Subject: Reception robot with a chest touchscreen

Hello all,

We run visitor services in clinics, hotels and offices. Front desks are often unstaffed, so we want a robot that drives up to a guest, speaks, shows menus on its chest screen and leads the way. It should turn its head and gesture with two arms, which carry nothing. We expect to take 600 a year.

Our menus are laid out for a 21.5 inch portrait touchscreen. Nothing to be touched may be higher than 1,220 mm, the accessibility limit our clients follow. The robot should stand between 1.3 and 1.65 m tall, be no wider than 600 mm, and weigh under 50 kg so that two people can lift it.

It works indoors on hard floors and short carpet, with 1:12 ramps and sills up to 8 mm. It should drive at 0.7 m/s or more and stop from full speed within 0.4 m on the level. Guests will push it: 35 N at 1.2 m height, from any side, must not tip it. It needs an emergency stop to ISO 13850, and staff must be able to wheel it away with a flat battery.

It runs on 24 V and may draw 100 W under way. One charge covers a seven-hour day, mostly standing. Our chargers give 4 A through a 16 mm three-pin plug and have the night to do it. A technician must be able to change the battery on site without taking the body apart.

Works cost should stay under 4,000 euros, with tooling spread over three years. We assemble ourselves and have a general workshop. Our suppliers cover castings, composites, all kinds of plastics, machining, extrusions, sheet work, electronics and finishing.

Regards,
Head of Visitor Services

## Design

**What the brief turns into**

I design for 40 kg, or 392 N. A 1:12 ramp pulls back with 33 N. The hard demand is the push: 35 N at 1.2 m is 42 N·m on a base that must stay under 600 mm. Cost is the other driver: tooling is spread over only 1,800 robots, so every large mould must earn its place.

**Standing firm on a 530 mm base**

Two driven wheels on the middle line let the robot turn on the spot. Castors do the balancing. Four castors at 45° on a 215 mm radius, trail swung inward, put the tipping edge at 152 − 22 = 130 mm: 392 × 0.130 / 1.2 = 42 N. The forward screen and the robot's lean would eat that margin. Six castors put the side edge at 176 − 22 = 154 mm, which gives 50 N.

Sprung castors would tilt the laser scanner, so the castors are rigid and the drive wheels are sprung. Each spring gives 58 N at 180 mm from its pivot, so 58 × 180 / 130 = 80 N at the wheel. With the weight of wheel and arm, a tyre carries about 106 N. The pivot is 30 mm high and 130 mm ahead of the axle, so braking takes 30/130 = 0.23 of its force off the tyre. At axle height it would take 0.54.

**Driving and stopping**

Bought hub motors with 140 mm tyres need no gearbox, belt or separate wheel bearings. At 655°/s they give 0.8 m/s. Their rated 4 N·m is 57 N at each tyre, 114 N in all, against the ramp's 33 N. Peak torque exceeds the tyres' grip, so friction limits the stop. At friction 0.3 the tyres hold 60 N, which is 1.5 m/s² and 0.21 m, plus reaction time.

Down a 1:12 ramp at 50 kg, only 60 − 41 = 19 N of that is left, and from 0.8 m/s the robot would run on for 0.84 m. So the navigation computer must slow it to 0.4 m/s ahead of every ramp on its map, and hold it there while the inertial sensor reads a slope over 2°; the model doesn't include that control yet. From that speed it stops in 0.21 m.

The swing arms are milled aluminium on steel pins in polymer bushes, with 10 mm of droop and 6 mm of bump.

**A steel spine that the shells only cover**

A load-bearing body would have to be opened for every repair. Instead a 5 mm steel chassis carries four posts, a 3 mm deck and a 40 × 40 × 2 mm column up to the neck. A 35 N push at 1.2 m bends the column's foot by 36 N·m, about 10 MPa. Sleeves inside the column keep its bolts from crushing it, and four of them stand out as dowels that align shoulders and neck.

Brackets are laser-cut and bent steel or aluminium sheet: a new bracket costs a drawing, not a tool.

**Shells: where the tooling money goes**

The skirt is 504 mm wide and 663 mm tall. An injection mould of that size cannot be paid off at 600 a year, so nine shells are vacuum-formed in ABS, 3 mm thick or 2.5 mm for the screen's back, and trimmed by router or mill. Forming asks for 3° of draft and is loose in size, so the M4 screws of skirt and torso pass 6.5 mm holes under large washers, and bonded tabs keep the seams flush.

Injection moulding goes where bosses, lips and wells are needed: head, arms, screen frame and small trims. Left and right arms share four moulds.

**Three joints, one module**

Shoulders and neck use the same unit: a short stepper with a 27:1 gearhead, a steel shaft in two 6805 bearings, and a hard stop turned and milled in one with the output flange. It gives 0.15 × 27 × 0.8 = 3.2 N·m.

- Shoulder: the arm weighs an estimated 1.1 kg. Even with all of it at the elbow, 255 mm out, it needs 2.8 N·m. The stepper alone, at 0.15 N·m, could not lift it.
- Neck: the head sits over its axis, so only friction and inertia remain, estimated at 1 N·m.
- Bearings: 35 N sideways at a hand, 505 mm from the shoulder, puts 18 N·m on bearings 17 mm apart, about 1,040 N each. Their static rating is about 2.6 kN.

One flange serves all three joints and reaches 44 mm out from its bracket. With 22 mm at the shoulders, the hands would pass the screen with only about 4.5 mm of gap, where a fingertip could be nipped. Now the gap is about 26 mm as drawn, against the 25 that ISO 13854 gives a finger, and the arms are 515 + 44 = 559 mm wide in all. Half a degree of error in the shoulder bar's bend would take about 2.5 mm of that gap, so the flange must still grow or the bend be held closer.

A pushed arm makes the motor slip at about 5 N·m, or 10 N at the hand, so no clutch is needed. Sideways loads go through a cranked 5 mm steel plate inside the upper arm. At its weakest section, 27 mm wide beside a screw well, 35 N at the hand gives 128 MPa in bending against a yield of 235.

**The screen**

It leans back 13° toward a standing reader. Its glass ends 1,199 mm above the floor. The panel floats between foam frames, and four standoffs pass through the chest shell onto two steel cheeks, boxed by webs and bolted to the column. A visitor's push therefore ends in the column and not in the chest shell.

**Power, stop and cables**

A 24 V, 20 Ah pack holds 480 Wh, eight hours at an assumed mean of 60 W. It slides out through a door in the back of the base.

The stop button stands on the column and shows through the back shell. One contact cuts the arm and neck motors; the other makes the wheels brake, and their supply opens about a second later. Relays then short the motor phases, and a key switch opens that short so that staff can wheel the robot away.

Cables climb both sides of the column through grommets. The hub leads bend in free loops where the arms rock, and the face display's lead has slack for 45° of turn each way. The back skirt and back torso carry no wire, so they lift straight off.

Computers, scanner, wheel drive, converter, display, castors and sensors are all bought.

**Building and servicing**

Rim, castors, posts and wheel units go on the chassis first, then scanner and battery tray. Deck, base covers and welded column follow as one unit, then electronics. Arms and shoulders are built on the bench. Front shells and screen come next, the harness is plugged with the back open, and back shells, head and battery close the job. The scanner can be changed through a window in the chassis, and both base cover halves slide off the standing robot, the front one once the scanner is out.

**Check against the brief**

- Height 1,500 mm (1,300 to 1,650 asked), width 559 mm across the arms (600 at most): met.
- Mass under 50 kg: 40 kg is the design figure, but the pieces add up to an estimated 43. To be weighed.
- Screen format (21.5 inch, portrait), and touch height of 1,199 mm (1,220 at most): met.
- Speed 0.8 m/s against 0.7: met by motor rating on the level; ramps are taken at 0.4 m/s, which falls short, and the client must still be asked to accept that.
- Stop within 0.4 m: 0.21 m plus reaction calculated, or 0.27 m if ballast brings it to 50 kg; to be tested.
- 1:12 ramp: to be tested. The motors give 114 N against 33, or 41 at 50 kg, but the tyres hold only about 85 at friction 0.4, and less at the ramp's foot, where the wheels droop.
- 8 mm sill and short carpet: not met yet for a sill from rest; the rest is to be tested. Two castors climbing together need about 65 N, or 75 at 43 kg, and the tyres hold 85 at friction 0.4. Wheel bump travel is 6 mm, so the last 2 mm lifts the robot. From rest, the drive tyres climb an 8 mm edge only at friction above 0.52, so at 0.4 they stall: they must be grippier or larger before release.
- 35 N push: about 50 N sideways, but an estimated 43 N between two front castors. To be tested.
- 24 V supply: met. Seven hours and 100 W: to be tested. Overnight charge: met, 20 Ah at 4 A is about 5 hours, plus the final taper, through a 16 mm three-pin socket rated 7 A.
- Battery change and wheeling away: met. Two screws free the door, whose 61 mm high opening passes the 58 mm pack, and the key frees the wheels without power.
- ISO 13850: not met yet, as the robot creeps on a ramp after a stop; the rest is to be tested. From straight behind, only a 2 mm ring of the yellow bracket shows round the button, so the raised part of the back shell round it is painted yellow too.
- Cost: not costed; parts, assembly and the tooling share must be added up against the 4,000 euros before release. Formed shells, untooled sheet brackets, shared arm moulds and one joint module serve it.

Weak spots: the robot leans 2 to 3° before it tips and will not bear a person's weight. Guests will lean on it, and this base misses that need: it must grow to 590 mm, with its castors 30 mm further out and chassis, rim and covers redrawn round them, and a leaning test must size low ballast within the 50 kg, though even that tips at an estimated 65 N. The drive wheels then need stronger springs and more droop, to be worked out from the ballast, or they slip at sills and hang free at a ramp's foot. There is no holding brake, so it creeps on a ramp with power off; both hub wheels need spring-applied brakes, with a hand release for wheeling it away, and room for them has still to be found. The model that follows has none of these changes, and all of them hold up its release. The screen's lower edge stands 8 mm ahead of the base, and the arms 14 mm outside it.

design.py (build123d, millimetres) builds the pieces and their assembly, and ends with product, the parts list, where each made piece names the folder of its shop programs. Its other words: bodies: what moves as one, the first standing still; joins: how the copies of a body hold; joints: a tree, each at 0 in the pose drawn; stops: copies that meet at the end of a range; rolls: how it runs on the floor; springs: their two ends; cables: drawn only; order: each copy with the way it comes from, and how far; show: about six seconds of the product at work; along: threaded on before the wire is fixed; yearly: how many are made in a year; spec: the ratings, loads, sizes and flows of such a product; drives: what moves each axis; tools: tool points with their payload. Part 1 of 4:

FILE: design.py
"""Reception robot with a 21.5 inch chest touchscreen: two sprung hub wheels, two swinging arms, a turning head."""
import math
from bisect import bisect
from functools import cache
from itertools import accumulate

from build123d import *


def sin(a):
    return math.sin(math.radians(a))


def cos(a):
    return math.cos(math.radians(a))


def tan(a):
    return math.tan(math.radians(a))


def ring(r, angles):
    return [(r * cos(a), r * sin(a)) for a in angles]


def grid(w, h, x=0, y=0):
    return [(x + i * w / 2, y + j * h / 2) for j in (-1, 1) for i in (-1, 1)]


# ---- Shells. Rows of a sculpted shell: station, half width, depth to one side of the parting, depth to the other
SKIN = 3  # wall of the vacuum-formed shells
WALL = 2.5  # wall of the mouldings
FORM_DRAFT, MOULD_DRAFT = 3, 1.5
SEAM = 0.6  # gap between formed shells
COAT = 0.15  # room for primer and paint on the free side of a formed shell
LIP = 2  # depth of the lip and rebate that locate moulded halves
SEAM_TAB_W, SEAM_TAB_L, SEAM_TAB_TIP, SEAM_TAB_LEAD, SEAM_TAB_HOLE = 30, 12, 10, 15, 4  # tabs bonded to front and back in turn, which lock the formed halves flush
SKIRT_TABS, TORSO_TABS = (225, 330, 435, 540, 645, 750), (915, 975, 1035, 1090)
RIM_Z, RIM_TOP, RIM_BORE, RIM_ROUND, BASE_R = 67, 99, 225, 20, 265
SLIT_W, SLIT_H, STRIP_R, STRIP_W = 26, 4, 235.5, 8
SLOT_FLOOR, SLOT_BACK, BASE_ROUND = 140, -92, 6
DOOR_W, DOOR_TOP, DOOR_ANGLE, DOOR_RIBS = 230, 160, 24, (113, 146)  # battery door
HEM_Z, HEM_R, KNEE_Z, KNEE_R, FLARE_R = 166, 252, 350, 195, 1500
COVER_TOP = HEM_Z - COAT  # the base cover's flange lies under the deck
WAIST_Z, WAIST_R = 830, 130
GRILLE_Z, GRILLE_RINGS, GRILLE_PITCH, GRILLE_HOLE = 601, 8, 7.5, 3
SONAR_Z, SONAR_W, SONAR_H, SONAR_PITCH, SONAR_D, SONAR_FLOOR = 471, 56, 28, 24, 16, 172
HATCH_Z, HATCH_W, HATCH_H, HATCH_LAP, HATCH_R = 455, 210, 330, 20, 24
VENT_Z, VENT_W, VENT_H, VENT_PITCH, VENTS = 445, 70, 5, 10, 7
PORT_Z, PORT_PITCH, PORT_W, PORT_WINDOW, PORT_R, PORT_GAP = 250, 30, 76, 62, 12, 0.6  # the deck's port panel, and its window in the back skirt
SWITCH_HOLE, SOCKET_HOLE, REAR_SONAR_HOLE = 19.4, 16.4, 18.4
TORSO_TOP, TRIM_TOP = 1226, 1274
TORSO = ((WAIST_Z + SEAM, WAIST_R, WAIST_R, WAIST_R), (880, 126, 123, 123), (960, 133, 114, 114), (1050, 147, 107, 107),
         (1140, 153, 102, 102), (1190, 149, 96, 96), (TORSO_TOP, 136, 90, 90))  # depths
PLINTH_W, PLINTH_FOOT, HUMP_W, HUMP_H, HUMP_Y, HUMP_Z = 150, 200, 100, 150, 134, 1095  # chest plinth and back hump
STOP_Z, STOP_HOLE, STOP_WAY, SHOULDER_HOLE, LEAD_HOLE = 1140, 22.5, 44, 55, 30
TRIM = ((TORSO_TOP, 136, 90, 90), (1242, 123, 85, 85), (1256, 105, 77, 77), (1267, 83, 67, 67), (TRIM_TOP, 61, 58, 58))
TRIM_BEAD_R, TRIM_BEAD_H = 3, 1.5  # the bead that runs over each shoulder
TRIM_RIBS, TRIM_RIB_T, TRIM_RIB_W, TRIM_RIB_DROP = (20, 65, 115, 160, 200, 245, 295, 340), 1.3, 7, 6
NECK_R, NECK_FLARE, NECK_TOP = 46, 57, 1307
NECK_GAP, SHUT_OFF = 2, 5  # the head's room round the neck, and the lean at which its mould shuts there
HEIGHT, CHIN_Z, BROW_Z = 1500, 1282, 1412
HEAD = ((CHIN_Z, 88, 110, 84), (1350, 91, 96, 87), (BROW_Z, 93, 89, 88), (HEIGHT, 92, 80, 86))  # depths
FACE_W, FACE_TOP, FACE_LOW, FACE_Z, FACE_FULL, FACE_T, FACE_LEDGE = 140, 1470, 1309, 1398, 2.8, 2, 6
SHOULDER_Z, SHOULDER_X, ELBOW_X = 1140, 178, 245.5  # so far out, the hands pass the screen with 26 of gap
UPPER_ARM, ARM_SWING, ELBOW_BEND = 255, 13, 33
UPPER = ((-52, 40, 25, 19), (0, 40, 28, 27), (40, 39, 33, 28), (92, 36, 35, 22), (160, 32, 30, 20), (210, 29, 25, 15), (245, 27, 20, 10), (281, 25, 16, 10))
FORE = ((-38, 25, 7, 12), (0, 27, 13, 14), (60, 30, 19, 18), (130, 34, 21, 21), (200, 36, 19, 23), (272, 32, 16, 18))
ELBOW_D, ELBOW_PITCH, ELBOW_PIN, ELBOW_NUT_T = 36, 19, 5, 5
ELBOW_RUN, SHOULDER_DISC_T = 30, 10  # the elbow's seat is drawn out for the nut plate, whose other end lies on the shoulder disc
CRANK_W, CRANK_ANGLE, CRANK_FOOT, WELL_WAY, WELL_SLOT = 40, 25, 20, 13, 18  # the nut plate's crank, and its openings for the screw wells
UPPER_SCREWS, FORE_SCREWS = (70, 190), (55, 195)
SCREEN_W, SCREEN_H, SCREEN_R, WINDOW_W, WINDOW_H = 331, 543, 12, 280, 494
SCREEN_Y, SCREEN_Z, SCREEN_TILT = -212, 958, 13
CAMERA_V, MIC_U = 262, 40
LIDAR_Y, LIDAR_D, LIDAR_HOLE = -203, 80, 84

# ---- Screen unit, measured back from the face of the glass
GLASS_T, GLASS_LEDGE, BEZEL_T, BEZEL_DEEP, SCREEN_DEEP, PLINTH_GAP = 2, 5, 3, 24, 42, 2
PANEL_W, PANEL_H, PANEL_T = 292, 502, 11
# The panel floats between two foam frames, 4.5 behind the glass; it takes 180 N in the middle to bend the glass so far
GASKET_W, GASKET_T, GASKET_FITTED = 5.5, 3, 2
PANEL_AT = -GLASS_T - WALL - GASKET_FITTED
PLATE_AT = PANEL_AT - PANEL_T - GASKET_FITTED
SPINE_W, SPINE_L, SPINE_H, SPINE_FOOT, SPINE_WAY = 124, 456, 18, 13, 36
SPINE_STUDS, STUD_D, STUD_L = [(x, 105 * k) for x in (-72, 72) for k in range(-2, 3)], 4, 10
VESA, VESA_V, VESA_L, VESA_WAY = 100, 40, 12, 12  # VESA 100 mount with M4 screws; its standoffs pass through back cover and plinth and bear on the steel cheeks
SCREEN_SCREWS = [*grid(308, 480), *grid(308, 160), *grid(180, 520)]
DISPLAY_BOARD_V, DISPLAY_LIFT = -110, 6
DISPLAY_BOARD_HOLES = grid(110, 50, 0, DISPLAY_BOARD_V)
TAIL_W = 50  # way for the touch glass's flat tail, under the lower border
# The floor sensor looks down past the screen's lower edge, and sees steps and feet up to 540 ahead of the foremost castor
FLOOR_SENSOR_V, FLOOR_SENSOR_W, FLOOR_SENSOR_L, FLOOR_SENSOR_H, FLOOR_SENSOR_WAY = -215, 60, 24, 20, 20
FLOOR_SENSOR_EARS = [(x, 0) for x in (-36, 36)]
FLOOR_SENSOR_SCREWS = [(x, FLOOR_SENSOR_V) for x, _ in FLOOR_SENSOR_EARS]

# ---- Frame
CLEAR = {3: 3.4, 4: 4.5, 5: 5.5, 6: 6.6, 8: 9}  # clearance holes
# Screws on skirt and torso have a locking patch and are tightened to 0.4 N m (M4) or 1.2 N m (M6), which puts 6 MPa on the ABS
FLOAT = {4: 6.5, 6: 9}  # holes in skirt and torso, under large washers: two of them take up 2.5 each way of weld, bend and shrinkage
PITCH = {3: 0.5, 4: 0.7, 5: 0.8, 6: 1, 8: 1.25, 10: 1.5}
CLINCH_HOLE, INSERT_HOLE = {3: 4.2, 4: 5.4}, {3: 4, 4: 5}
PILOT, VESA_HOLE, DOOR_INSERT_L, TAB_W = 2.3, 7.1, 6, 14
THIN, SHEET, PLATE = 1.5, 2, 3
CHASSIS_Z, CHASSIS_T, CHASSIS_R = 70, 5, 241
CHASSIS_BREAK = 0.3  # the cut edges that a hand or a lead meets are broken so far
FLOOR = CHASSIS_Z + CHASSIS_T
# Six castors stand round the chassis' edge, and the centre of mass is 463 high. With the sprung wheels pushing up and each castor swung inward, a push at 1200
# first unloads a castor at 26 to 35 N and leans the robot 2 to 3 degrees; it tips at 49 N sideways, 55 forward, 59 backward and 43 between two front castors
CASTORS, CASTOR_HOLE, CASTOR_ROOM = ring(215, (215, 270, 325, 35, 90, 145)), 10.5, 40  # they hang under a flat plate, so the front wheels show a little under the rim
RIM_SCREWS = ring(231, (24, 62, 118, 156, 204, 242, 298, 336))
POSTS, POST_D = [(x, y) for y in (-56, 106) for x in (-100, 100)], 16
BATTERY_W, BATTERY_L, BATTERY_H, BATTERY_Y, BATTERY_Z = 150, 165, 58, 148, RIM_TOP + 1.5  # it slides out over the rim
FOAM_T, FOAM_FITTED = 5, 3.5
SHELF_W, SHELF_L, SHELF_TOP = 96, 146, BATTERY_Z - FOAM_FITTED
BATTERY_STOP = BATTERY_Y - BATTERY_L / 2 - FOAM_FITTED
SHELF_Y, SHELF_HOLES = BATTERY_STOP + THIN + SHELF_L / 2, grid(122, 110)
STRAP_W, STRAP_X, STRAP_YS = 24, 93, (82, 152)
LIDAR_Z, LIDAR_H, LIDAR_HOLES = 122, 41, grid(40, 30)
LIDAR_FEET = grid(100, 20, 0, LIDAR_Y)
BELLY_Y, BELLY_W, BELLY_L = -123, 124, 92
BELLY_SCREWS = grid(90, BELLY_L + 14, 0, BELLY_Y)
INLET_Y, INLET_W, INLET_L = 120, 84, 90
SENSOR_Y, SENSOR_PITCH, DROP_AT, DROP_NOTCH = -234, 36, (-62, 219), 14
DRIVE_AT, DRIVE_W, DRIVE_L, DRIVE_H = (-78, -125), 150, 97, 31
DRIVE_HOLES = grid(DRIVE_W - 10, 60)
BOARD_T, BOARD_LIFT = 1.6, 9
POWER_Y, POWER_W, POWER_L = 164, 140, 100
POWER_HOLES = grid(POWER_W - 10, POWER_L - 10)
DECK_R, DECK_TOP, HEM_SCREW_Z, LUG_R = 238, HEM_Z + PLATE, 192, 228
LUG_ANGLES, HEM_ANGLES = (205, 335, 270), (18, 70, 110, 162)
PEG_HOLE, PEG_IN = 10, 4  # the boss of the middle lug takes no screw: it enters its tab as the skirt slides on
DECK_WAYS, WAY_D = [(side * x, y) for x, y in ((49, -25), (101, 145)) for side in (-1, 1)], 50
LIGHT_WAY, LIGHT_WAY_D = (135, 122), 20  # the light strip's plug passes its grommet
LEAD_X, LEAD_Y = 30, -57  # where a clip holds each hub motor's lead; from there to the axle it flexes on a radius of about 30
SADDLE_BAY = ((22, -47), (66, -47), (79, -34), (160, -34), (160, 34), (66, 34), (22, -10))  # the opening in which each saddle and that bend swing clear of the chassis
CONVERTER_AT, CONVERTER_W, CONVERTER_H, CONVERTER_PITCH = (80, -135), 74, 32, 86
COLUMN, COLUMN_WALL, COLUMN_R, COLUMN_Y, COLUMN_TOP = 40, 2, 4, 58, 1232
COLUMN_FRONT, COLUMN_BACK = COLUMN_Y - COLUMN / 2, COLUMN_Y + COLUMN / 2
FOOT_T, FOOT_HOLES = 6, grid(100, 76, 0, COLUMN_Y)
WAIST_PLATE_R, WAIST_DROP, WAIST_WAYS = 116, 20, [(x, 30) for x in (-65, 65)]
ANTENNAS = [(x, -14) for x in (92, -92)]
JIG_PIN = 6  # the welding jig's pin passes through the column, and the waist plate lies on it
JIG_PIN_Z = WAIST_Z - (SHEET + JIG_PIN) / 2
SKIRT_ANGLES, TORSO_ANGLES = (25, 155, 205, 335), (45, 135, 225, 315)
TRAY_W, TRAY_LOW, TRAY_TOP = 190, 250, 660
TRAY_BOLTS, CHEEK_BOLTS, SPACER_BOLTS, BAR_BOLTS, NECK_BOLTS = (262, 615, 640), (966, 1010), (1055, 1090), (1120, 1160), (1188, 1220)
# Each sleeve passes one wall of the column; its pilot is pressed into the other, up to the shoulder
SLEEVE_D, SLEEVE_BORE, SLEEVE_HOLE, SLEEVE_L = 12, 6.3, 12.1, COLUMN - COLUMN_WALL
SLEEVE_SEAT, SLEEVE_TIGHT, SLEEVE_LEAD = 8, 0.04, 0.3
# Four pilots run on as dowels into reamed holes: the shoulder bar can roll 0.09 degrees (0.6 at a hand), the neck bracket 0.11 (0.3 at the trim's rim)
SPIGOT_L, SPIGOT_PLAY = 2.7, 0.06
CHEEK_H, CHEEK_NOSE, CHEEK_EDGE, CHEEK_WAY, CHEEK_EYE, CHEEK_EYE_D = 120, 10, 14, (-95, 985), (-25, 985), 36
WEB_L, WEB_H, WEB_GAP, WEB_HOLES = 156, 20, 4, [(y, -12) for y in (-68, 0, 68)]
STOP_BRACKET_W, STOP_FACE, STOP_FOOT, STOP_TOP = 54, HUMP_Y - SKIN - 0.5, 11, 24
NAVIGATOR_Z, TALKER_Z, COMPUTER_W, COMPUTER_L, COMPUTER_H = 332, VENT_Z, 130, 100, 36
COMPUTER_HOLES = grid(COMPUTER_W + 14, COMPUTER_L - 20)
CONTROL_Z, CONTROL_W, CONTROL_L = 555, 150, 90
CONTROL_HOLES = grid(CONTROL_W - 10, CONTROL_L - 10)
BAFFLE_Y, BAFFLE_TOP, SPEAKER_X = -136, 660, 29

# ---- Wheel suspension, measured from the pivot
WHEEL_D, WHEEL_W, TRACK, AXLE_D, AXLE_FLAT = 140, 42, 340, 15, 6.5
# The pivot lies low and far ahead of the axle, so that braking takes only 0.23 of its force off the wheel.
# At friction 0.6, 0.4 and 0.3 it stops from 0.8 m/s in 0.22, 0.22 and 0.24 m on the level, and in 0.23, 0.34 and 0.55 m down a 1:12 ramp
SWING_X, SWING_L, PIVOT_Z, PIVOT_D = 100, 130, 30, 10
SWING_W, SWING_H, SWING_TAIL, TAIL_H, HEEL_H, SADDLE_L = 28, 20, 224, 14, 26, 48
AXLE_RISE, AXLE_SLOT = WHEEL_D / 2 - PIVOT_Z, AXLE_D + 0.06
SADDLE_TOP = AXLE_RISE + AXLE_FLAT - 0.2  # the axle's flat stands proud, so that the cap squeezes it
CAP_T, CAP_HOLES = 10, grid(16, 32)
FORK_W, FORK_GAP, FORK_L, FORK_HOLES = 42, 30.4, 40, grid(30, 28)
FORK_TOP, FORK_ROOF, FORK_TIP = CHASSIS_Z - PIVOT_Z, 15, -12
# Each spring gives 58 N: 106 N at the wheel with its weight, and 4.3 N/mm; the other half of the robot's weight stays on the castors
SPRING_AT, SPRING_D, SPRING_WIRE, SPRING_COILS, SPRING_FREE = 180, 23, 1.8, 5, 58
SPRING_SEAT, SPRING_POCKET = 8, 24
SPRING_L = FORK_TOP - SPRING_SEAT
STEM_D, STEM_L, STEM_HEAD, STEM_HEAD_T, STEM_SLOT_W, STEM_SLOT_L = 10, 56, 27, 4, 13, 18
BUFFER_D, BUFFER_T = 26, 4

# ---- Joint module of shoulders and neck; z = 0 is the face that lies on its bracket
BEARING_BORE, BEARING_D, BEARING_W, BEARING_GAP = 25, 37, 7, 10  # 6805
STACK, JOURNAL = 2 * BEARING_W + BEARING_GAP, BEARING_BORE + 0.01  # k6
SPACER_D, SPACER_BORE, SPACER_RIB, SPACER_RELIEF = BEARING_D - 0.1, 33, 29.1, 2
HOUSING_D, HOUSING_FLANGE, HOUSING_FLANGE_T, HOUSING_ROOM, HOUSING_L, HOUSING_FLOOR = 44, 58, 8, 34.6, 43, 4
HOUSING_HOLES = ring(25.5, (70, 135, 225, 290))
DOWELS, DOWEL_D, DOWEL_L, DOWEL_HOLE = ring(25.5, (100, 260)), 3, 8, 2.98
GEAR_PILOT, GEAR_SHAFT, GEAR_FLAT, GEAR_L, STEPPER_L = 22, 8, 3, 35, 23
GEAR_HOLES = ring(14, (45, 135, 225, 315))
COLLAR_D, COLLAR_L, SHAFT_TAIL, SET_SCREW_Z = 28.5, 9, 35, -30.5
HUB_D, HUB_GAP, HUB_TOP = 50, 7, 44
SHAFT_HOLES, HUB_HOLES = ring(8.5, (60, 180, 300)), ring(17.5, (45, 135, 225, 315))
DOG_R, DOG_TIP, DOG_ANGLE = 18, 0.5, 24  # the stop dog is one with the flange, and reaches through the bracket
MAGNET_R, SEAT_HOLE, BORE_LEAD = 20, 34, 0.8
MAGNET_AT = ring(MAGNET_R, [208])  # it comes over the home switch near one end of the swing
SHOULDER_RANGE, NECK_RANGE = 33, 45
BAR_X, BAR_H = SHOULDER_X - HUB_TOP, 66
NECK_Z = TRIM_TOP - WALL - PLATE
TRIM_SCREWS, NECK_WAY_W, NECK_WAY_L = [(x, 0) for x in (-39, 39)], 20, 47
CARRIER_Z, CARRIER_FRONT, CARRIER_BACK = NECK_Z + HUB_TOP, -40, 44
HEAD_BOSSES, HEAD_SCREWS = grid(142, 44, 0, 1402), [(x, 1370) for x in (-24, 24)]
EYES_Z, EYES_HOLES = 1404, grid(98, 60)


# ---- Ways of modelling
ON = (Align.CENTER, Align.CENTER, Align.MIN)
CUT, KEEP = Mode.SUBTRACT, Mode.INTERSECT
FRONT, BACK = Plane.XZ, Plane((0, 0, 0), (-1, 0, 0), (0, 1, 0))  # seen from the front and from behind; their y is the height
UPRIGHT = Plane((0, 0, 0), (0, 0, 1), (0, -1, 0))  # stations run up; side 1 is the front


def block(x0, x1, y0, y1, z0, z1, mode=Mode.ADD):
    with Locations(((x0 + x1) / 2, (y0 + y1) / 2, (z0 + z1) / 2)):
        Box(abs(x1 - x0), abs(y1 - y0), abs(z1 - z0), mode=mode)


def rounds(points, d, z0, z1, mode=Mode.ADD, on=Plane.XY, draft=0):
    """Round bosses or holes, d across at z0, that widen by the draft toward z1."""
    low, high = (d / 2, d / 2 + abs(z1 - z0) * tan(draft))[::1 if z1 > z0 else -1]
    with Locations(*[on.location * Pos(x, y, min(z0, z1)) for x, y in points]):
        Cone(low, high, abs(z1 - z0), align=ON, mode=mode) if draft else Cylinder(low, abs(z1 - z0), align=ON, mode=mode)


def holes(points, d, z0=-50, z1=50, on=Plane.XY):
    rounds(points, d, z0, z1, CUT, on)


def lathe(*profile, mode=Mode.ADD):
    """A turned body from its (radius, z) corners."""
    revolve(Face(Wire.make_polygon([(r, 0, z) for r, z in profile])), Axis.Z, mode=mode)


def pad(w, h, r, z0, z1, mode=Mode.ADD, on=Plane.XY, draft=0):
    """A rounded rectangle, w x h at z0, that widens by the draft toward z1."""
    faces = []
    for z, grow in ((z0, 0), (z1, abs(z1 - z0) * tan(draft))):
        with BuildSketch(on.offset(z)) as outline:
            RectangleRounded(w + 2 * grow, h + 2 * grow, r + grow) if 2 * r < h else SlotOverall(w + 2 * grow, h + 2 * grow)
        faces.append(outline.sketch.face())
    loft(faces, ruled=True, mode=mode) if draft else extrude(faces[0], z1 - z0, dir=on.z_dir, mode=mode)


def smooth(rows, column, x):
    """A column's value at station x, on a smooth curve through the rows."""
    def rate(k):
        a, b = rows[max(k - 1, 0)], rows[min(k + 1, len(rows) - 1)]
        return (b[column] - a[column]) / (b[0] - a[0])
    for k, way in ((0, -1), (len(rows) - 1, 1)):
        if way * (x - rows[k][0]) >= 0:
            return rows[k][column] + rate(k) * (x - rows[k][0])
    k = bisect([row[0] for row in rows], x) - 1
    step = rows[k + 1][0] - rows[k][0]
    t = (x - rows[k][0]) / step
    return (1 - t) ** 2 * ((1 + 2 * t) * rows[k][column] + t * step * rate(k)) + t * t * ((3 - 2 * t) * rows[k + 1][column] + (t - 1) * step * rate(k + 1))


class Sculpt:
    """A flowing body along X, parted on the plane z = mid + slope * x. full: 2 is an ellipse, more is squarer. domes: the depth that rounds each end."""

    def __init__(self, rows, full=2, domes=(0, 0), mid=0, slope=0, draft=MOULD_DRAFT, at=Plane.XY, count=30):
        self.rows, self.full, self.domes, self.mid, self.slope, self.draft, self.at, self.count = rows, full, domes, mid, slope, draft, at, count

    def parting(self, x):
        return self.mid + self.slope * x

    def size(self, column, x, inset=0):
        if inset:
            return min(self.size(column, x + inset * sin(a)) - inset * cos(a) for a in range(-90, 91))
        value = smooth(self.rows, column, x)
        for depth, gone in zip(self.domes, (x - self.rows[0][0], self.rows[-1][0] - x)):
            if depth and gone < depth:
                value *= max(1 - (1 - gone / depth) ** self.full, 0) ** (1 / self.full)
        return value

    @cache
    def stations(self, inset):
        """Evenly spaced along the outline, and closer round the tips. A room runs past an open end."""
        first, last = (inset + depth * 0.15 ** self.full / self.full if depth else -bool(inset) for depth in self.domes)
        x0, x1 = self.rows[0][0] + first, self.rows[-1][0] - last
        fine = [x0 + (x1 - x0) * (1 - cos(a)) / 2 for a in range(181)]
        fine = [x for x in fine if min(self.size(2, x, inset), self.size(3, x, inset)) > 0.8]
        line = [(x, self.size(1, x, inset)) for x in fine]
        run = [0, *accumulate(map(math.dist, line, line[1:]))]
        shares = [k / self.count - 0.07 * any(self.domes) * sin(360 * k / self.count) for k in range(self.count + 1)]
        return [smooth(list(zip(run, fine)), 1, share * run[-1]) for share in shares]

    def arch(self, x, side, inset=0, past=0):
        half, high = self.size(1, x, inset), self.size(2 if side > 0 else 3, x, inset)
        points = [Vector(x, math.copysign(half * abs(cos(a)) ** (2 / self.full), cos(a)), side * high * abs(sin(a)) ** (2 / self.full)) for a in range(0, 181, 15)]
        points[0], points[-1] = (Vector(x, way * (half / cos(self.draft) + past * tan(self.draft)), -side * past) for way in (1, -1))
        ways = [Vector(0, -sin(self.draft), way * side * cos(self.draft)) * (points[1] - points[0]).length for way in (1, -1)]
        return Edge.make_spline([p + (0, 0, self.parting(x)) for p in points], ways, parameters=list(range(13)), scale=False)

    @cache
    def half(self, side, inset=0):
        """The solid on one side of the parting; with an inset, the room inside it, which reaches past the parting."""
        arches = [self.arch(x, side, inset, 0.2 * bool(inset)) for x in self.stations(inset)]
        return Solid.make_loft([self.at * Wire([arch, Edge.make_line(arch @ 1, arch @ 0)]) for arch in arches])

    def whole(self, inset=0):
        return Solid.make_loft([self.at * Wire([self.arch(x, side, inset) for side in (1, -1)]) for x in self.stations(inset)])

    def plan(self, inset, z0, z1):
        """The outline at the parting, inset, as a prism from z0 to z1 over the parting."""
        edge = [(x, self.size(1, x)) for x in self.stations(0)]
        edge = [(edge[0][0], 0), *edge, (edge[-1][0], 0), *((x, -y) for x, y in edge[::-1])]
        points = []
        for before, here, after in zip(edge[-1:] + edge, edge, edge[1:] + edge):
            way = ((Vector(after) - Vector(here)).normalized() + (Vector(here) - Vector(before)).normalized()).normalized()
            x, y = here[0] + inset * way.Y, here[1] - inset * way.X
            points.append((x, y, self.parting(x) + z0))
        return Solid.extrude(self.at * Face(Wire([Edge.make_spline(points, periodic=True)])), self.at.z_dir * (z1 - z0))

    def lip(self):
        """Stands on the rim of side 1."""
        return self.plan(WALL / 2, 0.2 - LIP, 0.2) - self.plan(WALL - 0.25, -LIP, 1)

    def rebate(self):
        """Is cut from the rim of side -1."""
        return self.plan(WALL / 2 - 0.15, -LIP, 1)


torso = Sculpt(TORSO, draft=FORM_DRAFT, at=UPRIGHT, count=36)
trim = Sculpt(TRIM, draft=0, at=UPRIGHT, count=10)
head = Sculpt(HEAD, 2.4, (BROW_Z - CHIN_Z, HEIGHT - BROW_Z), at=UPRIGHT, count=24)
upper = Sculpt(UPPER, 2.2, (52, 24), 208, 0.205, count=36)
fore = Sculpt(FORE, 2.2, (30, 66), 230, -0.072, count=36)

SCREEN = Pos(0, SCREEN_Y, SCREEN_Z) * Rot(90 - SCREEN_TILT, 0, 0)  # z = 0 is the face of the glass


def upper_at(side):
    """X runs down the upper arm, Z outward. side 1 is the robot's left."""
    return Plane((0, 0, SHOULDER_Z), (0, -sin(ARM_SWING), -cos(ARM_SWING)), (side, 0, 0)).location


def fore_at(side):
    return upper_at(side) * Pos(UPPER_ARM, 0, 0) * Rot(0, 0, -side * ELBOW_BEND)


def facing(point, way):
    """A place whose z axis points that way."""
    return Plane(point, z_dir=way).location


def upright(point, normal):
    """A plane on a shell, with its x level and its y up."""
    return Plane(point, Vector(0, 0, 1).cross(Vector(normal)), normal)


# The skirt is two cones that an arc joins.
LOW_LEAN = math.degrees(math.atan2(HEM_R - KNEE_R, KNEE_Z - HEM_Z))
HIGH_LEAN = math.degrees(math.atan2(KNEE_R - WAIST_R, WAIST_Z - KNEE_Z))
FLARE_AT = Vector(KNEE_R, KNEE_Z) + Vector(*ring(FLARE_R / cos((LOW_LEAN - HIGH_LEAN) / 2), [(LOW_LEAN + HIGH_LEAN) / 2])[0])


def bell_at(z, inset=0):
    """Radius and lean of the skirt at a height."""
    lean = min(max(math.degrees(math.asin((FLARE_AT.Y - z) / (FLARE_R + inset))), HIGH_LEAN), LOW_LEAN)
    return FLARE_AT.X + ((FLARE_AT.Y - z) * sin(lean) - FLARE_R - inset) / cos(lean), lean


def on_skirt(angle, z, inset=0):
    r, lean = bell_at(z, inset)
    return upright((r * cos(angle), r * sin(angle), z), (cos(lean) * cos(angle), cos(lean) * sin(angle), sin(lean)))


def on_torso(angle, z):
    def spot(a, height):
        return Vector(torso.size(1, height) * cos(a), torso.size(2, height) * sin(a), height)
    return upright(spot(angle, z), (spot(angle + 1, z) - spot(angle - 1, z)).cross(spot(angle, z + 1) - spot(angle, z - 1)))


def skirt_wall(z, along):
    """x and depth of the skirt's inside, so far along the wall from a seam."""
    return bell_at(z, SKIN)[0] / cos(FORM_DRAFT) - along * sin(FORM_DRAFT), along * cos(FORM_DRAFT)


@cache
def torso_wall(z, along):
    _, x, depth = torso.arch(z, 1, SKIN, 0.2).position_at(along + 0.2, PositionMode.LENGTH)
    return x, depth


def seam_tab_at(wall, z, flank, side):
    """Lays a tab on the inside of the half toward y = side, with its x across the seam and its z into the wall."""
    def spot(along, up):
        x, depth = wall(z + up * SEAM_TAB_W / 2, SEAM / 2 + along * SEAM_TAB_L)
        return Vector(flank * x, side * depth, z + up * SEAM_TAB_W / 2)
    across = spot(0, 0) - spot(1, 0)
    out = across.cross(spot(0.5, 1) - spot(0.5, -1)).normalized() * -flank * side
    nearest = min((spot(along, up) - spot(0, 0)).dot(out) for along in (0, 1) for up in (-1, 0, 1))
    return Plane(spot(0, 0) + out * nearest, across, out).location


@cache
def bell(inset, side=-1, low=HEM_Z - 1, top=WAIST_Z + 1, past=1):
    """Half of the solid skirt, toward y = side. Its flanks run on straight at the forming draft, past the seam."""
    z0, z1 = (FLARE_AT.Y - (FLARE_R + inset) * sin(lean) for lean in (LOW_LEAN, HIGH_LEAN))
    hem, start, middle, end, waist = [(bell_at(z, inset)[0], z) for z in (low, z0, KNEE_Z, z1, top)]
    first = 90 * side - 90 + FORM_DRAFT
    with BuildPart() as part:
        with BuildSketch(Plane.XZ.rotated((0, 0, first))) as section:
            with BuildLine():
                Polyline(end, waist, (0, top), (0, low), hem, start)
                ThreePointArc(start, middle, end)
            make_face()
        revolve(revolution_arc=180 - 2 * FORM_DRAFT)
        for turn, way in ((first, first - 90), (first + 180 - 2 * FORM_DRAFT, first + 270 - 2 * FORM_DRAFT)):
            flank = Solid.extrude(Plane.XZ.rotated((0, 0, turn)) * section.sketch_local.face(), Vector(cos(way), sin(way), 0) * (past + 20))
            add(flank.split(Plane.YZ, Keep.TOP if cos(turn) > 0 else Keep.BOTTOM))
        split(bisect_by=Plane((0, -side * past, 0), z_dir=(0, side, 0)))
    return part.part


def fold(on, x, y, way, width, length, angle, t, corner=3):
    """Bends a flange off the sheet that lies on the plane: at (x, y), toward the bearing way, at a radius of one thickness. Gives the flange's plane."""
    edge = on.location * Pos(x, y) * Rot(0, 0, way - 90)
    pivot = 2 * t if angle > 0 else -t
    section = Face(Wire.make_polygon([(-width / 2, 0, 0), (width / 2, 0, 0), (width / 2, 0, t), (-width / 2, 0, t)]))
    revolve(edge * section, Axis((0, 0, pivot), (angle, 0, 0)).located(edge), abs(angle))
    leg = Plane(edge * Pos(0, 0, pivot) * Rot(angle, 0, 0) * Pos(0, 0, -pivot))
    with BuildSketch(leg) as outline:
        Rectangle(width, length, align=(Align.CENTER, Align.MIN))
        if corner:
            fillet(outline.vertices().group_by(Axis.Y)[-1], corner)
    extrude(outline.sketch, t, dir=leg.z_dir)
    return leg


def tab_depth(root, width=TAB_W):
    """How far a flat tab lies under the face of a round shell."""
    return SKIN + width ** 2 / (8 * root)


def bent_tab(face, z, t, width):
    """Bends a tab off the round plate at height z, so that its outside lies on the face."""
    way, lean = math.degrees(math.atan2(face.z_dir.Y, face.z_dir.X)), math.degrees(math.asin(face.z_dir.Z))
    seat = face.origin
    up = seat.Z > z
    pivot = z + 2 * t if up else z - t
    reach = (seat.Z - pivot) * tan(lean) - 2 * t / cos(lean)
    plate = Plane(Pos(seat.X, seat.Y, z) * Rot(0, 0, way) * Pos(reach, 0))
    with Locations(plate):
        Box(12, width, t, align=(Align.MAX, Align.CENTER, Align.MIN))
    fold(plate, 0, 0, 0, width, abs(seat.Z - pivot) / cos(lean) + width / 2, lean + (90 if up else -90), t)


def shell_tab(spot, z, t, root):
    """A tab that lies inside a shell at the spot. It takes an M4 clinch nut."""
    bent_tab(spot.offset(-tab_depth(root)), z, t, TAB_W)
    holes([(0, 0)], CLINCH_HOLE[4], -10, 0, spot)


def joint_seat(on, swing):
    """Cuts a joint module's seat in a bracket: shaft hole, screw and dowel holes, and the sector whose ends stop the dog."""
    holes([(0, 0)], SEAT_HOLE, -1, PLATE + 1, on)
    holes(HOUSING_HOLES, CLEAR[4], -1, PLATE + 1, on)
    holes(DOWELS, DOWEL_D + 0.3, -1, PLATE + 1, on)
    end = swing + DOG_ANGLE / 2 + 0.1
    with BuildSketch(on) as sector:
        with BuildLine():
            arc = CenterArc((0, 0), HUB_D / 2 + 0.7, -end, 2 * end)
            Polyline(arc @ 1, (0, 0), arc @ 0)
        make_face()
    extrude(sector.sketch, PLATE, dir=on.z_dir, mode=CUT)


JOINTS = [upper_at(1) * Pos(0, 0, BAR_X), upper_at(-1) * Pos(0, 0, BAR_X), Pos(0, 0, NECK_Z) * Rot(0, 0, -90)]  # left shoulder, right shoulder, neck
PIVOTS = [Pos(side * SWING_X, -SWING_L, PIVOT_Z) for side in (1, -1)]
COVER_AT = PLATE_AT - THIN  # where the screen's spine and back cover lie on its plate
CROWN_AT = COVER_AT - SPINE_H + THIN  # inside of the spine's crown
PLINTH = Plane(SCREEN * Pos(0, VESA_V, -SCREEN_DEEP - PLINTH_GAP))
VESA_SEAT = Plane(SCREEN * Pos(0, VESA_V, CROWN_AT - VESA_L))
HUMP = Plane(BACK.location * Pos(0, HUMP_Z, HUMP_Y))
HEM_SPOTS = [on_skirt(a, HEM_SCREW_Z) for a in HEM_ANGLES]
SKIRT_SPOTS = [on_skirt(a, WAIST_Z - WAIST_DROP) for a in SKIRT_ANGLES]
TORSO_SPOTS = [on_torso(a, WAIST_Z + WAIST_DROP) for a in TORSO_ANGLES]
HATCH_SPOTS = [on_skirt(math.degrees(math.acos(x / bell_at(z)[0])), z) for x, z in grid(HATCH_W - HATCH_LAP - 2, HATCH_H - 70, 0, HATCH_Z)]
PORT_PANEL = on_skirt(90, PORT_Z).offset(-tab_depth(bell_at(PORT_Z + PORT_W / 2, SKIN)[0], PORT_W) - PORT_GAP)
SOCKET_SPOT, REAR_SONAR_SPOT, KEY_SPOT, SWITCH_SPOT = (Plane(PORT_PANEL.location * Pos(x, y)) for x, y in grid(PORT_PITCH, PORT_PITCH))
GRILLE = [(x, GRILLE_Z + z) for k in range(GRILLE_RINGS + 1) for x, z in ring(k * GRILLE_PITCH, [360 * (i + k % 2 / 2) / max(6 * k, 1) for i in range(max(6 * k, 1))])]
VENT_ROWS = [VENT_Z + VENT_PITCH * (k - (VENTS - 1) / 2) for k in range(VENTS)]


# ---- Vacuum-formed shells
def rim_body(inset, top=RIM_TOP):
    flank = lambda z: BASE_R - inset - (RIM_TOP - z) * tan(FORM_DRAFT + 1)
    with BuildPart() as part:
        lathe((0, RIM_Z + inset), (flank(RIM_Z + inset), RIM_Z + inset), (flank(top), top), (0, top))
        fillet(part.edges().filter_by(GeomType.CIRCLE).sort_by(Axis.Z)[0], RIM_ROUND - inset)
    return part.part


def make_lower_rim():
    with BuildPart() as rim:
        add(rim_body(0))
        add(rim_body(SKIN, RIM_TOP + 1), mode=CUT)
        holes([(0, 0)], 2 * RIM_BORE, 0, RIM_TOP)
        holes(RIM_SCREWS, CLEAR[4], 0, RIM_TOP)
        holes(CASTORS, CASTOR_ROOM, 0, RIM_TOP)
        holes([DROP_AT], DROP_NOTCH, 0, RIM_TOP)  # the drop sensor looks through it at the floor
        block(-SLIT_W / 2, SLIT_W / 2, -BASE_R - 1, -RIM_BORE, RIM_TOP - SLIT_H, RIM_TOP + 1, CUT)  # the infrared sensor looks through it
    return rim.part


def base_flank(inset):
    return TangentArc((BASE_R - inset, RIM_TOP), (HEM_R + 1 - inset, HEM_Z + 4), tangent=(-sin(FORM_DRAFT), cos(FORM_DRAFT)), mode=Mode.PRIVATE)


def on_base(angle):
    """A plane on the base cover, half way up its flank."""
    (r, z, _), (inward, up, _) = base_flank(0) @ 0.43, base_flank(0) % 0.43
    return upright((r * cos(angle), r * sin(angle), z), (up * cos(angle), up * sin(angle), -inward))


DOOR_SPOTS = [on_base(90 + way * DOOR_ANGLE) for way in (-1, 1)]


def base_drum(inset):
    flank = base_flank(inset)
    with BuildPart() as part:
        with BuildSketch(Plane.YZ):
            with BuildLine():
                add(flank)
                Polyline(flank @ 1, (0, HEM_Z + 4), (0, 0), (BASE_R - inset + RIM_TOP * tan(FORM_DRAFT), 0), flank @ 0)
            make_face()
        revolve()
    return part.part


def base_body(inset, low=RIM_TOP + SEAM):
    with BuildPart() as part:
        add(base_drum(inset))
        with BuildSketch(Plane.YZ) as step:  # floor and back wall of the lidar slot
            Polygon((-300, low), (300, low), (300, COVER_TOP - inset), (SLOT_BACK + 3 + 0.9 * inset, COVER_TOP - inset), (SLOT_BACK + 0.9 * inset, SLOT_FLOOR - inset), (-300, SLOT_FLOOR - inset), align=None)
            foot, brow = step.vertices().filter_by_position(Axis.X, -200, 0).sort_by(Axis.Y)
            fillet(foot, BASE_ROUND + inset)
            fillet(step.vertices().sort_by_distance(brow)[0], BASE_ROUND + 4 - inset)
        extrude(amount=300, both=True, mode=KEEP)
        fillet([e for e in part.edges() if min((e @ 0).Z, (e @ 1).Z) > SLOT_FLOOR - SKIN - 1 and math.hypot((e @ 0.5).X, (e @ 0.5).Y) > HEM_R - SKIN], BASE_ROUND - inset)
    return part.part


COVER_BORE, COVER_FRONT, COVER_SCREWS = 206, -68, ring(217, (-17, -4, 184, 197, 8, 172, 48, 132))  # four for each half


def cover_opening():
    with BuildSketch() as opening:
        Circle(COVER_BORE)
        split(bisect_by=Plane((0, COVER_FRONT, 0), z_dir=(0, 1, 0)))
        fillet(opening.vertices().group_by(Axis.Y)[0], 12)
    return opening.sketch


def cover_half(side):
    """The ring is parted under the skirt's seams, so that each half slides off the standing robot."""
    add(base_body(0))
    add(base_body(SKIN, RIM_TOP - 1), mode=CUT)
    extrude(Pos(0, 0, HEM_Z - 2 * SKIN) * cover_opening(), 3 * SKIN, mode=CUT)
    holes(COVER_SCREWS, CLEAR[4], SLOT_FLOOR, DECK_TOP)
    split(bisect_by=Plane((0, side * SEAM / 2, 0), z_dir=(0, side, 0)))


def make_base_cover():
    with BuildPart() as cover:
        cover_half(-1)
        holes([(0, LIDAR_Y)], LIDAR_HOLE, LIDAR_Z, HEM_Z)
    return cover.part


def make_base_cover_back():
    with BuildPart() as cover:
        cover_half(1)
        block(-DOOR_W / 2, DOOR_W / 2, COVER_BORE, BASE_R + 1, RIM_TOP, DOOR_TOP, CUT)  # for the battery door
    return cover.part


def make_battery_door(drilled=True):
    with BuildPart() as door:
        block(SEAM - DOOR_W / 2, DOOR_W / 2 - SEAM, COVER_BORE, BASE_R + 1, RIM_TOP + SEAM, DOOR_TOP - SEAM)
        add(base_drum(SKIN), mode=CUT)
        for z in DOOR_RIBS:  # they press the battery against its padded stop
            pad(90, 1.3, 1, BATTERY_Y + BATTERY_L / 2, BASE_R, on=BACK.shift_origin((0, 0, z)), draft=0.6)
        add(base_drum(0), mode=KEEP)
        for spot in DOOR_SPOTS if drilled else ():
            holes([(0, 0)], CLEAR[4], -6, 2, spot)
    return door.part


def behind_door(depth):
    return DOOR_SPOTS[0].location.inverse() * base_drum(SKIN + depth)


def make_door_lug():  # bonded inside the base cover as a ledge for the door
    with BuildPart() as lug:
        pad(44, 40, 4, 0, -15)
        add(behind_door(WALL), mode=CUT)
        rounds([(0, 0)], 10, -SKIN - DOOR_INSERT_L, 0, draft=1)
        add(behind_door(0), mode=KEEP)
        holes([(0, 0)], INSERT_HOLE[4])
    return lug.part


def skirt_half(side):
    add(bell(0, side, HEM_Z + SEAM, WAIST_Z, -SEAM / 2))
    add(bell(SKIN, side), mode=CUT)
    for spot in HEM_SPOTS + SKIRT_SPOTS:
        if spot.origin.Y * side > 0:
            holes([(0, 0)], FLOAT[4], -6, 2, spot)


def make_skirt_front():
    with BuildPart() as skirt:
        skirt_half(-1)
        pad(SONAR_W + 0.6, SONAR_H + 0.6, SONAR_H, 150, 200, CUT, FRONT.shift_origin((0, 0, SONAR_Z)))
        holes(GRILLE, GRILLE_HOLE, 135, 175, FRONT)
    return skirt.part


def make_skirt_back():
    with BuildPart() as skirt:
        skirt_half(1)
        pad(HATCH_W - 2 * HATCH_LAP, HATCH_H - 2 * HATCH_LAP, HATCH_R / 2, 100, 250, CUT, BACK.shift_origin((0, 0, HATCH_Z)))
        pad(PORT_WINDOW, PORT_WINDOW, PORT_R, 100, 250, CUT, BACK.shift_origin((0, 0, PORT_Z)))
        for spot in HATCH_SPOTS:
            holes([(0, 0)], INSERT_HOLE[3], -6, 2, spot)
    return skirt.part


def make_hatch():
    with BuildPart() as hatch:
        pad(HATCH_W, HATCH_H, HATCH_R, 80, 250, on=BACK.shift_origin((0, 0, HATCH_Z)))
        add(bell(-SKIN, 1), mode=KEEP)
        add(bell(0, 1), mode=CUT)
        for z in VENT_ROWS:
            pad(VENT_W, VENT_H, VENT_H, 100, 250, CUT, BACK.shift_origin((0, 0, z)))
        for spot in HATCH_SPOTS:
            holes([(0, 0)], CLEAR[3], -2, 6, spot)
    return hatch.part


def torso_boss(side, inset):
    """The plinth on the chest (side 1) or the hump on the back (side -1)."""
    top, w, h, wide, high, root = (PLINTH, PLINTH_W, PLINTH_W, PLINTH_FOOT, PLINTH_FOOT, FRONT) if side > 0 else (HUMP, HUMP_W, HUMP_H, HUMP_W + 90, HUMP_H + 90, BACK)
    lean, tilt = math.degrees(math.atan2((wide - w) / 2, abs(top.origin.Y) - 30)), math.degrees(math.asin(top.z_dir.Z))
    flank, above, below = (inset * tan(45 - a / 2) for a in (lean, lean + tilt, lean - tilt))
    with BuildPart() as boss:
        with BuildSketch(top.offset(-inset)), Locations((0, (below - above) / 2)):
            RectangleRounded(w - 2 * flank, h - above - below, 24 - flank)
        with BuildSketch(root.shift_origin((0, 0, top.origin.Z)).offset(30)):
            RectangleRounded(wide - 2 * inset / cos(lean), high - 2 * inset / cos(lean), 50 - inset)
        loft(ruled=True)
        fillet(boss.faces().sort_by_distance(top.origin)[0].edges(), 9 - inset)
    return boss.part


def torso_half(side):
    add(torso.half(side))
    add(torso_boss(side, 0))
    add(torso.half(side, SKIN) + torso_boss(side, SKIN), mode=CUT)
    block(-200, 200, -SEAM / 2, SEAM / 2, WAIST_Z - 1, TRIM_TOP, CUT)
    block(-200, 200, -200, 200, TORSO_TOP - SEAM, TRIM_TOP, CUT)
    holes([(0, SHOULDER_Z)], SHOULDER_HOLE, -200, 200, Plane.YZ)
    for spot in TORSO_SPOTS:
        if spot.origin.Y * side < 0:
            holes([(0, 0)], FLOAT[4], -6, 2, spot)


def make_torso_front():
    with BuildPart() as shell:
        torso_half(1)
        holes(grid(VESA, VESA), VESA_WAY, -6, 2, PLINTH)
        holes([(0, 0)], LEAD_HOLE, -6, 2, PLINTH)
    return shell.part


def make_torso_back():
    with BuildPart() as shell:
        torso_half(-1)
        holes([(0, z) for z in SPACER_BOLTS], FLOAT[6], 100, 150, BACK)
        holes([(0, STOP_Z)], STOP_WAY, 100, 150, BACK)  # it passes over the stop button's head; the hump round it is painted yellow
    return shell.part


COVER_GAP = 2 * WALL + 0.8


def screen_back_body(inset, w, h, top):
    with BuildPart() as part:
        pad(w, h, SCREEN_R - WALL, COVER_AT - WALL + inset, top)
        pad(PANEL_W - 20 - 1.15 * inset, PANEL_H - 20 - 1.15 * inset, 20 - 0.58 * inset, inset - SCREEN_DEEP, COVER_AT - WALL + inset, draft=30)
        fillet(part.edges().group_by(Axis.Z)[0], 8 - inset)
        fillet(part.faces().filter_by(Axis.Z).sort_by(Axis.Z)[1].inner_wires()[0].edges(), 3 + inset)
    return part.part


def make_screen_back():
    with BuildPart() as cover:
        add(screen_back_body(0, SCREEN_W - COVER_GAP, SCREEN_H - COVER_GAP, COVER_AT + 1))
        add(screen_back_body(WALL, SCREEN_W, SCREEN_H, 0), mode=CUT)
        holes(SCREEN_SCREWS, CLEAR[3])
        holes(grid(VESA, VESA, 0, VESA_V), CLEAR[8])
        holes([(0, VESA_V)], LEAD_HOLE)
        holes([(0, FLOOR_SENSOR_V)], FLOOR_SENSOR_WAY)
        holes(FLOOR_SENSOR_SCREWS, INSERT_HOLE[3])
    return cover.part


def face_points(grow):
    """x and z round the rounded square of the face, seen from the front."""
    full = lambda v: math.copysign(abs(v) ** (2 / FACE_FULL), v)
    reach = lambda a: FACE_TOP - FACE_Z if sin(a) > 0 else FACE_Z - FACE_LOW
    return [((FACE_W / 2 + grow) * full(cos(a)), FACE_Z + (reach(a) + grow) * full(sin(a))) for a in range(0, 360, 15)]


def face_outline(grow, y=0):
    return Wire([Edge.make_spline([(x, y, z) for x, z in face_points(grow)], periodic=True)])


def face_prism(grow, draft=0):
    return Solid.make_loft([face_outline(grow + (-y - 55) * tan(draft), y) for y in (-20, -120)], ruled=True)


def make_face_window():
    with BuildPart() as window:
        add(face_prism(-0.4))
        add(head.half(1), mode=KEEP)
        add(head.half(1, FACE_T), mode=CUT)
    return window.part


# ---- Mouldings
WELL_D, BOSS_D = 7, 6.5  # screw wells and bosses


def ledge_cone():
    """Spreads from the middle of the head, so that the back of the window's ledge ends square to the wall."""
    def depth(x, z):
        return head.size(2, z, WALL) * (1 - abs(x / head.size(1, z, WALL)) ** head.full) ** (1 / head.full)
    rays = [Vector(x, -depth(x, z), z - FACE_Z) / depth(x, z) for x, z in face_points(WALL)]
    return Solid.make_loft([Wire([Edge.make_spline([ray * ahead + (0, 0, FACE_Z) for ray in rays], periodic=True)]) for ahead in (20, 120)], ruled=True)


def neck_opening(low=CHIN_Z - 1):
    """Round, with flanks that run on straight to the seam at the shut-off's lean."""
    r = NECK_R + NECK_GAP
    with BuildPart() as opening:
        with BuildSketch(Plane.XY.offset(low)):
            with BuildLine():
                back, front = [CenterArc((0, 0), r, start + SHUT_OFF, 180 - 2 * SHUT_OFF) for start in (0, 180)]
                Polyline(back @ 1, (-r / cos(SHUT_OFF), 0), front @ 0)
                Polyline(front @ 1, (r / cos(SHUT_OFF), 0), back @ 0)
            make_face()
        extrude(amount=NECK_TOP - low)
    return opening.part


def make_head_front():
    with BuildPart() as shell:
        add(head.half(1))
        add(head.half(1, WALL) - (ledge_cone() - head.half(1, FACE_T + WALL)), mode=CUT)  # the room, less the ledge for the window
        with BuildPart(mode=Mode.PRIVATE) as bosses:
            rounds(HEAD_BOSSES, BOSS_D, -CARRIER_FRONT, 80, on=FRONT, draft=1)
            add(head.half(1, 1), mode=KEEP)
        add(bosses.part)
        add(face_prism(0, 1) - head.half(1, FACE_T + 0.05), mode=CUT)
        add(face_prism(-FACE_LEDGE, -1), mode=CUT)
        add(head.lip())
        rounds(HEAD_BOSSES, PILOT - 0.2, 15 - CARRIER_FRONT, -1 - CARRIER_FRONT, CUT, FRONT, 0.6)
        add(neck_opening(), mode=CUT)
    return shell.part

def make_head_back():
    with BuildPart() as shell:
        add(head.half(-1))
        with BuildPart(mode=Mode.PRIVATE) as room:
            add(head.half(-1, WALL))
            rounds(HEAD_SCREWS, WELL_D + 4, CARRIER_BACK, 100, CUT, BACK, 1)
        add(room.part, mode=CUT)
        add(head.rebate(), mode=CUT)
        rounds(HEAD_SCREWS, WELL_D, CARRIER_BACK + WALL, 100, CUT, BACK, 1)
        holes(HEAD_SCREWS, CLEAR[3], 0, 100, BACK)
        add(neck_opening(), mode=CUT)
    return shell.part


def neck_body(inset, past=0):
    with BuildPart() as part:
        with BuildSketch(Plane.XZ):
            with BuildLine():
                flank = Line((NECK_R - 0.4 - inset, NECK_TOP + past), (NECK_R - inset, TRIM_TOP + 15))
                flare = TangentArc(flank @ 1, (NECK_FLARE - 1.8 * inset, TRIM_TOP + 1), tangent=flank % 1)
                Polyline(flare @ 1, (NECK_FLARE - 1.8 * inset, TRIM_TOP - past), (0, TRIM_TOP - past), (0, NECK_TOP + past), flank @ 0)
            make_face()
        revolve()
    return part.part


def make_neck_cover():
    with BuildPart() as neck:
        add(neck_body(0))
        add(neck_body(WALL, 1), mode=CUT)
    return neck.part


def trim_rib(angle):
    """Hangs inside the torso's top edge and holds it flush; its tip is a lead-in."""
    a, b = (torso.size(column, TORSO_TOP, SKIN) - 0.3 for column in (1, 2))
    at = Plane((a * cos(angle), b * sin(angle), TORSO_TOP), (b * cos(angle), a * sin(angle), 0), (0, 0, 1))
    sections = []
    for z, lead in ((-TRIM_RIB_DROP, 2.5), (-2, 0), (24, 0)):
        grow = (z + TRIM_RIB_DROP) * tan(0.7)
        inner, outer, half = -TRIM_RIB_W - grow, grow - lead, TRIM_RIB_T / 2 + grow
        sections.append(at * Wire.make_polygon([(inner, -half, z), (outer, -half, z), (outer, half, z), (inner, half, z)]))
    return Solid.make_loft(sections, ruled=True)


def trim_bead(side, inset=0):
    sunk = TRIM_BEAD_R - TRIM_BEAD_H + inset
    crest = Edge.make_spline([(side * trim.size(1, z, sunk), 0, z) for z in range(TORSO_TOP - 6, TRIM_TOP + 7, 6)])
    with BuildPart() as bead:
        with BuildSketch(Plane(crest @ 0, (0, 1, 0), crest % 0)):
            Circle(TRIM_BEAD_R)
        sweep(path=crest)
        block(-200, 200, -200, 200, TORSO_TOP - inset, TRIM_TOP - 1.2 * inset, KEEP)
    return bead.part


def make_shoulder_trim():
    with BuildPart() as outside:
        block(-200, 200, -200, 200, TORSO_TOP, NECK_Z)
        add(trim.whole(WALL - 0.7), mode=CUT)
    with BuildPart() as dome:
        add(trim.whole())
        add([trim_bead(side) for side in (1, -1)])
        add(trim.whole(WALL).split(Plane.XY.offset(TRIM_TOP - WALL), Keep.BOTTOM), mode=CUT)
        add([trim_bead(side, WALL) for side in (1, -1)], mode=CUT)
        add([trim_rib(angle) - outside.part for angle in TRIM_RIBS])
        lathe((NECK_FLARE - 6.5, TRIM_TOP), (NECK_FLARE - 4.7, TRIM_TOP), (NECK_FLARE - 4.9, TRIM_TOP + 0.9), (NECK_FLARE - 6.3, TRIM_TOP + 0.9))  # centres the neck cover
        holes([(0, 0)], HOUSING_FLANGE + 6, NECK_Z, NECK_TOP)
        holes(TRIM_SCREWS, CLEAR[4], NECK_Z, NECK_TOP)
        pad(NECK_WAY_W, NECK_WAY_L, 4, NECK_Z, NECK_TOP, CUT, Plane((0, -NECK_WAY_L / 2, 0)))  # slot for the head's leads, open to the middle
    return dome.part


UPPER_SEATS, FORE_SEATS = [(0, HUB_D, SHOULDER_X, 0), (UPPER_ARM, ELBOW_D, ELBOW_X, ELBOW_RUN)], [(0, ELBOW_D, ELBOW_X, 0)]


def boss_end(limb, x):
    """The height at which an arm's screw well meets the boss of the other half."""
    return limb.parting(x) + limb.size(2, x) - 12


def seat_cup(limb, side, x, d, z, run, short):
    """A round seat at height z, drawn to just short of the sloping parting. With a run, it is oblong toward the shoulder."""
    top = limb.parting(x) - side * 10
    with BuildPart() as cup:
        pad(d + run, d, d / 2, z, top, on=Plane((x - run / 2, 0, 0)), draft=2) if run else rounds([(x, 0)], d, z, top, draft=2)
        split(bisect_by=Plane((x, 0, limb.parting(x) + side * short), z_dir=(-side * limb.slope, 0, side)))
    return cup.part


def arm_half(limb, side, screws, seats):
    """One half of an arm shell. seats: station, diameter, height and run of each flat seat."""
    add(limb.half(side))
    with BuildPart(mode=Mode.PRIVATE) as room:
        add(limb.half(side, WALL))
        for x, d, z, run in seats:
            add(seat_cup(limb, side, x, d - 2 * WALL, z - side * WALL, run, 0.2))
        for x in screws:
            rounds([(x, 0)], BOSS_D, boss_end(limb, x), boss_end(limb, x) + 15, CUT, draft=1)
    for x, d, z, run in seats:
        add(seat_cup(limb, side, x, d, z, run, 0.6))
    add(room.part, mode=CUT)
    add(limb.lip()) if side > 0 else add(limb.rebate(), mode=CUT)
    for x in screws:
        end = boss_end(limb, x)
        if side > 0:
            holes([(x, 0)], PILOT, end - 1, end + 9)
            continue
        with BuildPart(mode=Mode.PRIVATE) as outside:
            block(x - 10, x + 10, -10, 10, limb.parting(x) - 3, limb.parting(x) - 60)
            add(limb.half(-1, 1), mode=CUT)
        with BuildPart(mode=Mode.PRIVATE) as well:
            rounds([(x, 0)], WELL_D + 3.6, end, limb.parting(x) - limb.size(3, x) - 3, draft=0.7)
            add(outside.part, mode=CUT)
        add(well.part)
        rounds([(x, 0)], WELL_D, end - WALL, end - 60, CUT, draft=0.7)
        holes([(x, 0)], CLEAR[3], end - 5, end + 1)


def elbow_holes(x, turn=0):
    return [(x + u, v) for u, v in ring(ELBOW_PITCH / 2, (turn, turn + 120, turn + 240))]


def make_upper_arm_outer():
    with BuildPart() as shell:
        arm_half(upper, 1, UPPER_SCREWS, [])
    return shell.part


def make_upper_arm_inner():
    with BuildPart() as shell:
        arm_half(upper, -1, UPPER_SCREWS, UPPER_SEATS)
        holes(HUB_HOLES, CLEAR[4], SHOULDER_X - 1, SHOULDER_X + 5)
        holes(elbow_holes(UPPER_ARM), CLEAR[5], ELBOW_X - 1, ELBOW_X + 5)
        holes([(UPPER_ARM, 0)], ELBOW_PIN + 0.2, ELBOW_X - 1, ELBOW_X + 5)
    return shell.part


def make_forearm_outer():
    with BuildPart() as shell:
        arm_half(fore, 1, FORE_SCREWS, FORE_SEATS)
        rounds([(0, 0)], ELBOW_PIN, ELBOW_X, ELBOW_X + 2, draft=-3)
        holes(elbow_holes(0, ELBOW_BEND) + elbow_holes(0, -ELBOW_BEND), CLEAR[5], ELBOW_X - 5, ELBOW_X + 1)  # one set for the left arm, one for the right
    return shell.part


def make_forearm_inner():
    with BuildPart() as shell:
        arm_half(fore, -1, FORE_SCREWS, [])
    return shell.part


def make_screen_bezel():
    with BuildPart() as bezel:
        pad(SCREEN_W, SCREEN_H, SCREEN_R, 0, -BEZEL_DEEP, draft=1)
        fillet(bezel.edges().group_by(Axis.Z)[-1], 2.5)
        pad(SCREEN_W - 2 * WALL, SCREEN_H - 2 * WALL, SCREEN_R - WALL, -BEZEL_T, -BEZEL_DEEP - 1, CUT, draft=1)
        fillet(bezel.edges().filter_by_position(Axis.Z, -BEZEL_T - 0.1, 0.1 - BEZEL_T), 1)
        pad(WINDOW_W + WALL, WINDOW_H + WALL, WALL, -GLASS_T - WALL, -GLASS_T, draft=30)  # ledge for the glass
        pad(WINDOW_W + 0.6, WINDOW_H + 0.6, 1, -GLASS_T, 1, CUT, draft=1)
        pad(WINDOW_W - 2 * GLASS_LEDGE, WINDOW_H - 2 * GLASS_LEDGE, 1, 1, -BEZEL_DEEP, CUT)
        block(-TAIL_W / 2, TAIL_W / 2, -WINDOW_H / 2 - 0.3, 0, -GLASS_T, PLATE_AT, CUT)  # the glass's tail passes through the ledge
        block(-TAIL_W / 2, TAIL_W / 2, -PANEL_H / 2, 0, -BEZEL_T, PLATE_AT, CUT)  # and on round the panel's edge
        rounds(SCREEN_SCREWS, BOSS_D, PLATE_AT, -GLASS_T, draft=1)
        rounds(grid(PANEL_W + 3.6, 320) + grid(240, PANEL_H + 3.6), 3, PLATE_AT + 5, -GLASS_T, draft=1)  # pins that locate the panel
        rounds(SCREEN_SCREWS, PILOT - 0.2, -BEZEL_T - 0.5, PLATE_AT - 1, CUT, draft=0.6)
        holes([(0, CAMERA_V)], 6)
        holes([(MIC_U, CAMERA_V)], 1.5)  # microphone port
    return bezel.part


SONAR_EYES = [(x, 0) for x in (-SONAR_PITCH / 2, SONAR_PITCH / 2)]


def make_sensor_bezel():
    spot = FRONT.shift_origin((0, 0, SONAR_Z))
    with BuildPart() as rim:
        pad(SONAR_W + 12, SONAR_H + 12, SONAR_H, 150, 200, on=spot)  # flange, bonded inside the skirt
        add(bell(SKIN), mode=KEEP)
        pad(SONAR_W, SONAR_H, SONAR_H, SONAR_FLOOR - 0.5, 200, on=spot, draft=-1)
        add(bell(-0.3), mode=KEEP)
        add(bell(SKIN + 2), mode=CUT)
    with BuildPart() as bezel:
        pad(SONAR_W - 6, SONAR_H - 6, SONAR_H, SONAR_FLOOR - 2, 190, on=spot, draft=15)
        add(bell(SKIN + 1), mode=KEEP)
        add(rim.part)
        pad(SONAR_W - 10, SONAR_H - 10, SONAR_H, SONAR_FLOOR, 190, CUT, spot, 25)
        rounds(SONAR_EYES, SONAR_D + 3.4, SONAR_FLOOR - 5, SONAR_FLOOR - 2, on=spot, draft=1)  # sockets for the transducers
        rounds(SONAR_EYES, SONAR_D + 0.1, SONAR_FLOOR - 2, 150, CUT, spot, 1)
        holes(SONAR_EYES, SONAR_D - 2, 150, 200, spot)
    return bezel.part


def make_skirt_lug():
    spot = FRONT.shift_origin((0, 0, HEM_SCREW_Z))
    with BuildPart() as lug:
        pad(40, 30, 4, 200, 260, on=spot)
        add(bell(SKIN + WALL), mode=CUT)
        rounds([(0, 0)], 9, LUG_R, 260, on=spot, draft=1)
        add(bell(SKIN), mode=KEEP)
        rounds([(0, 0)], 3.3, LUG_R + 10.8, LUG_R - 1, CUT, spot, 0.6)  # pilot for a 4.2 tapping screw
    return lug.part

# ---- Catalogue parts
CASTOR_D = 50  # wheel diameter
CASTOR_W = 18  # tread width
CASTOR_H = 70  # total height, floor to plate top
CASTOR_OFF = 22  # axle behind the swivel axis
CASTOR_HEAD = 36  # diameter of the round top plate
CASTOR_CUP = 4  # its height, with the upper ball race
CASTOR_T = 2  # fork sheet thickness
CASTOR_KING = 12  # king pin
CASTOR_STEM = 10  # threaded stem
CASTOR_STEM_L = 15  # its length
CASTOR_HUB = 22  # hub length, between the fork's legs
CASTOR_AXLE = 6  # axle rivet
CASTOR_WHEEL_AT = Location((CASTOR_OFF, 0, CASTOR_D / 2 - CASTOR_H), (90, 0, 0))
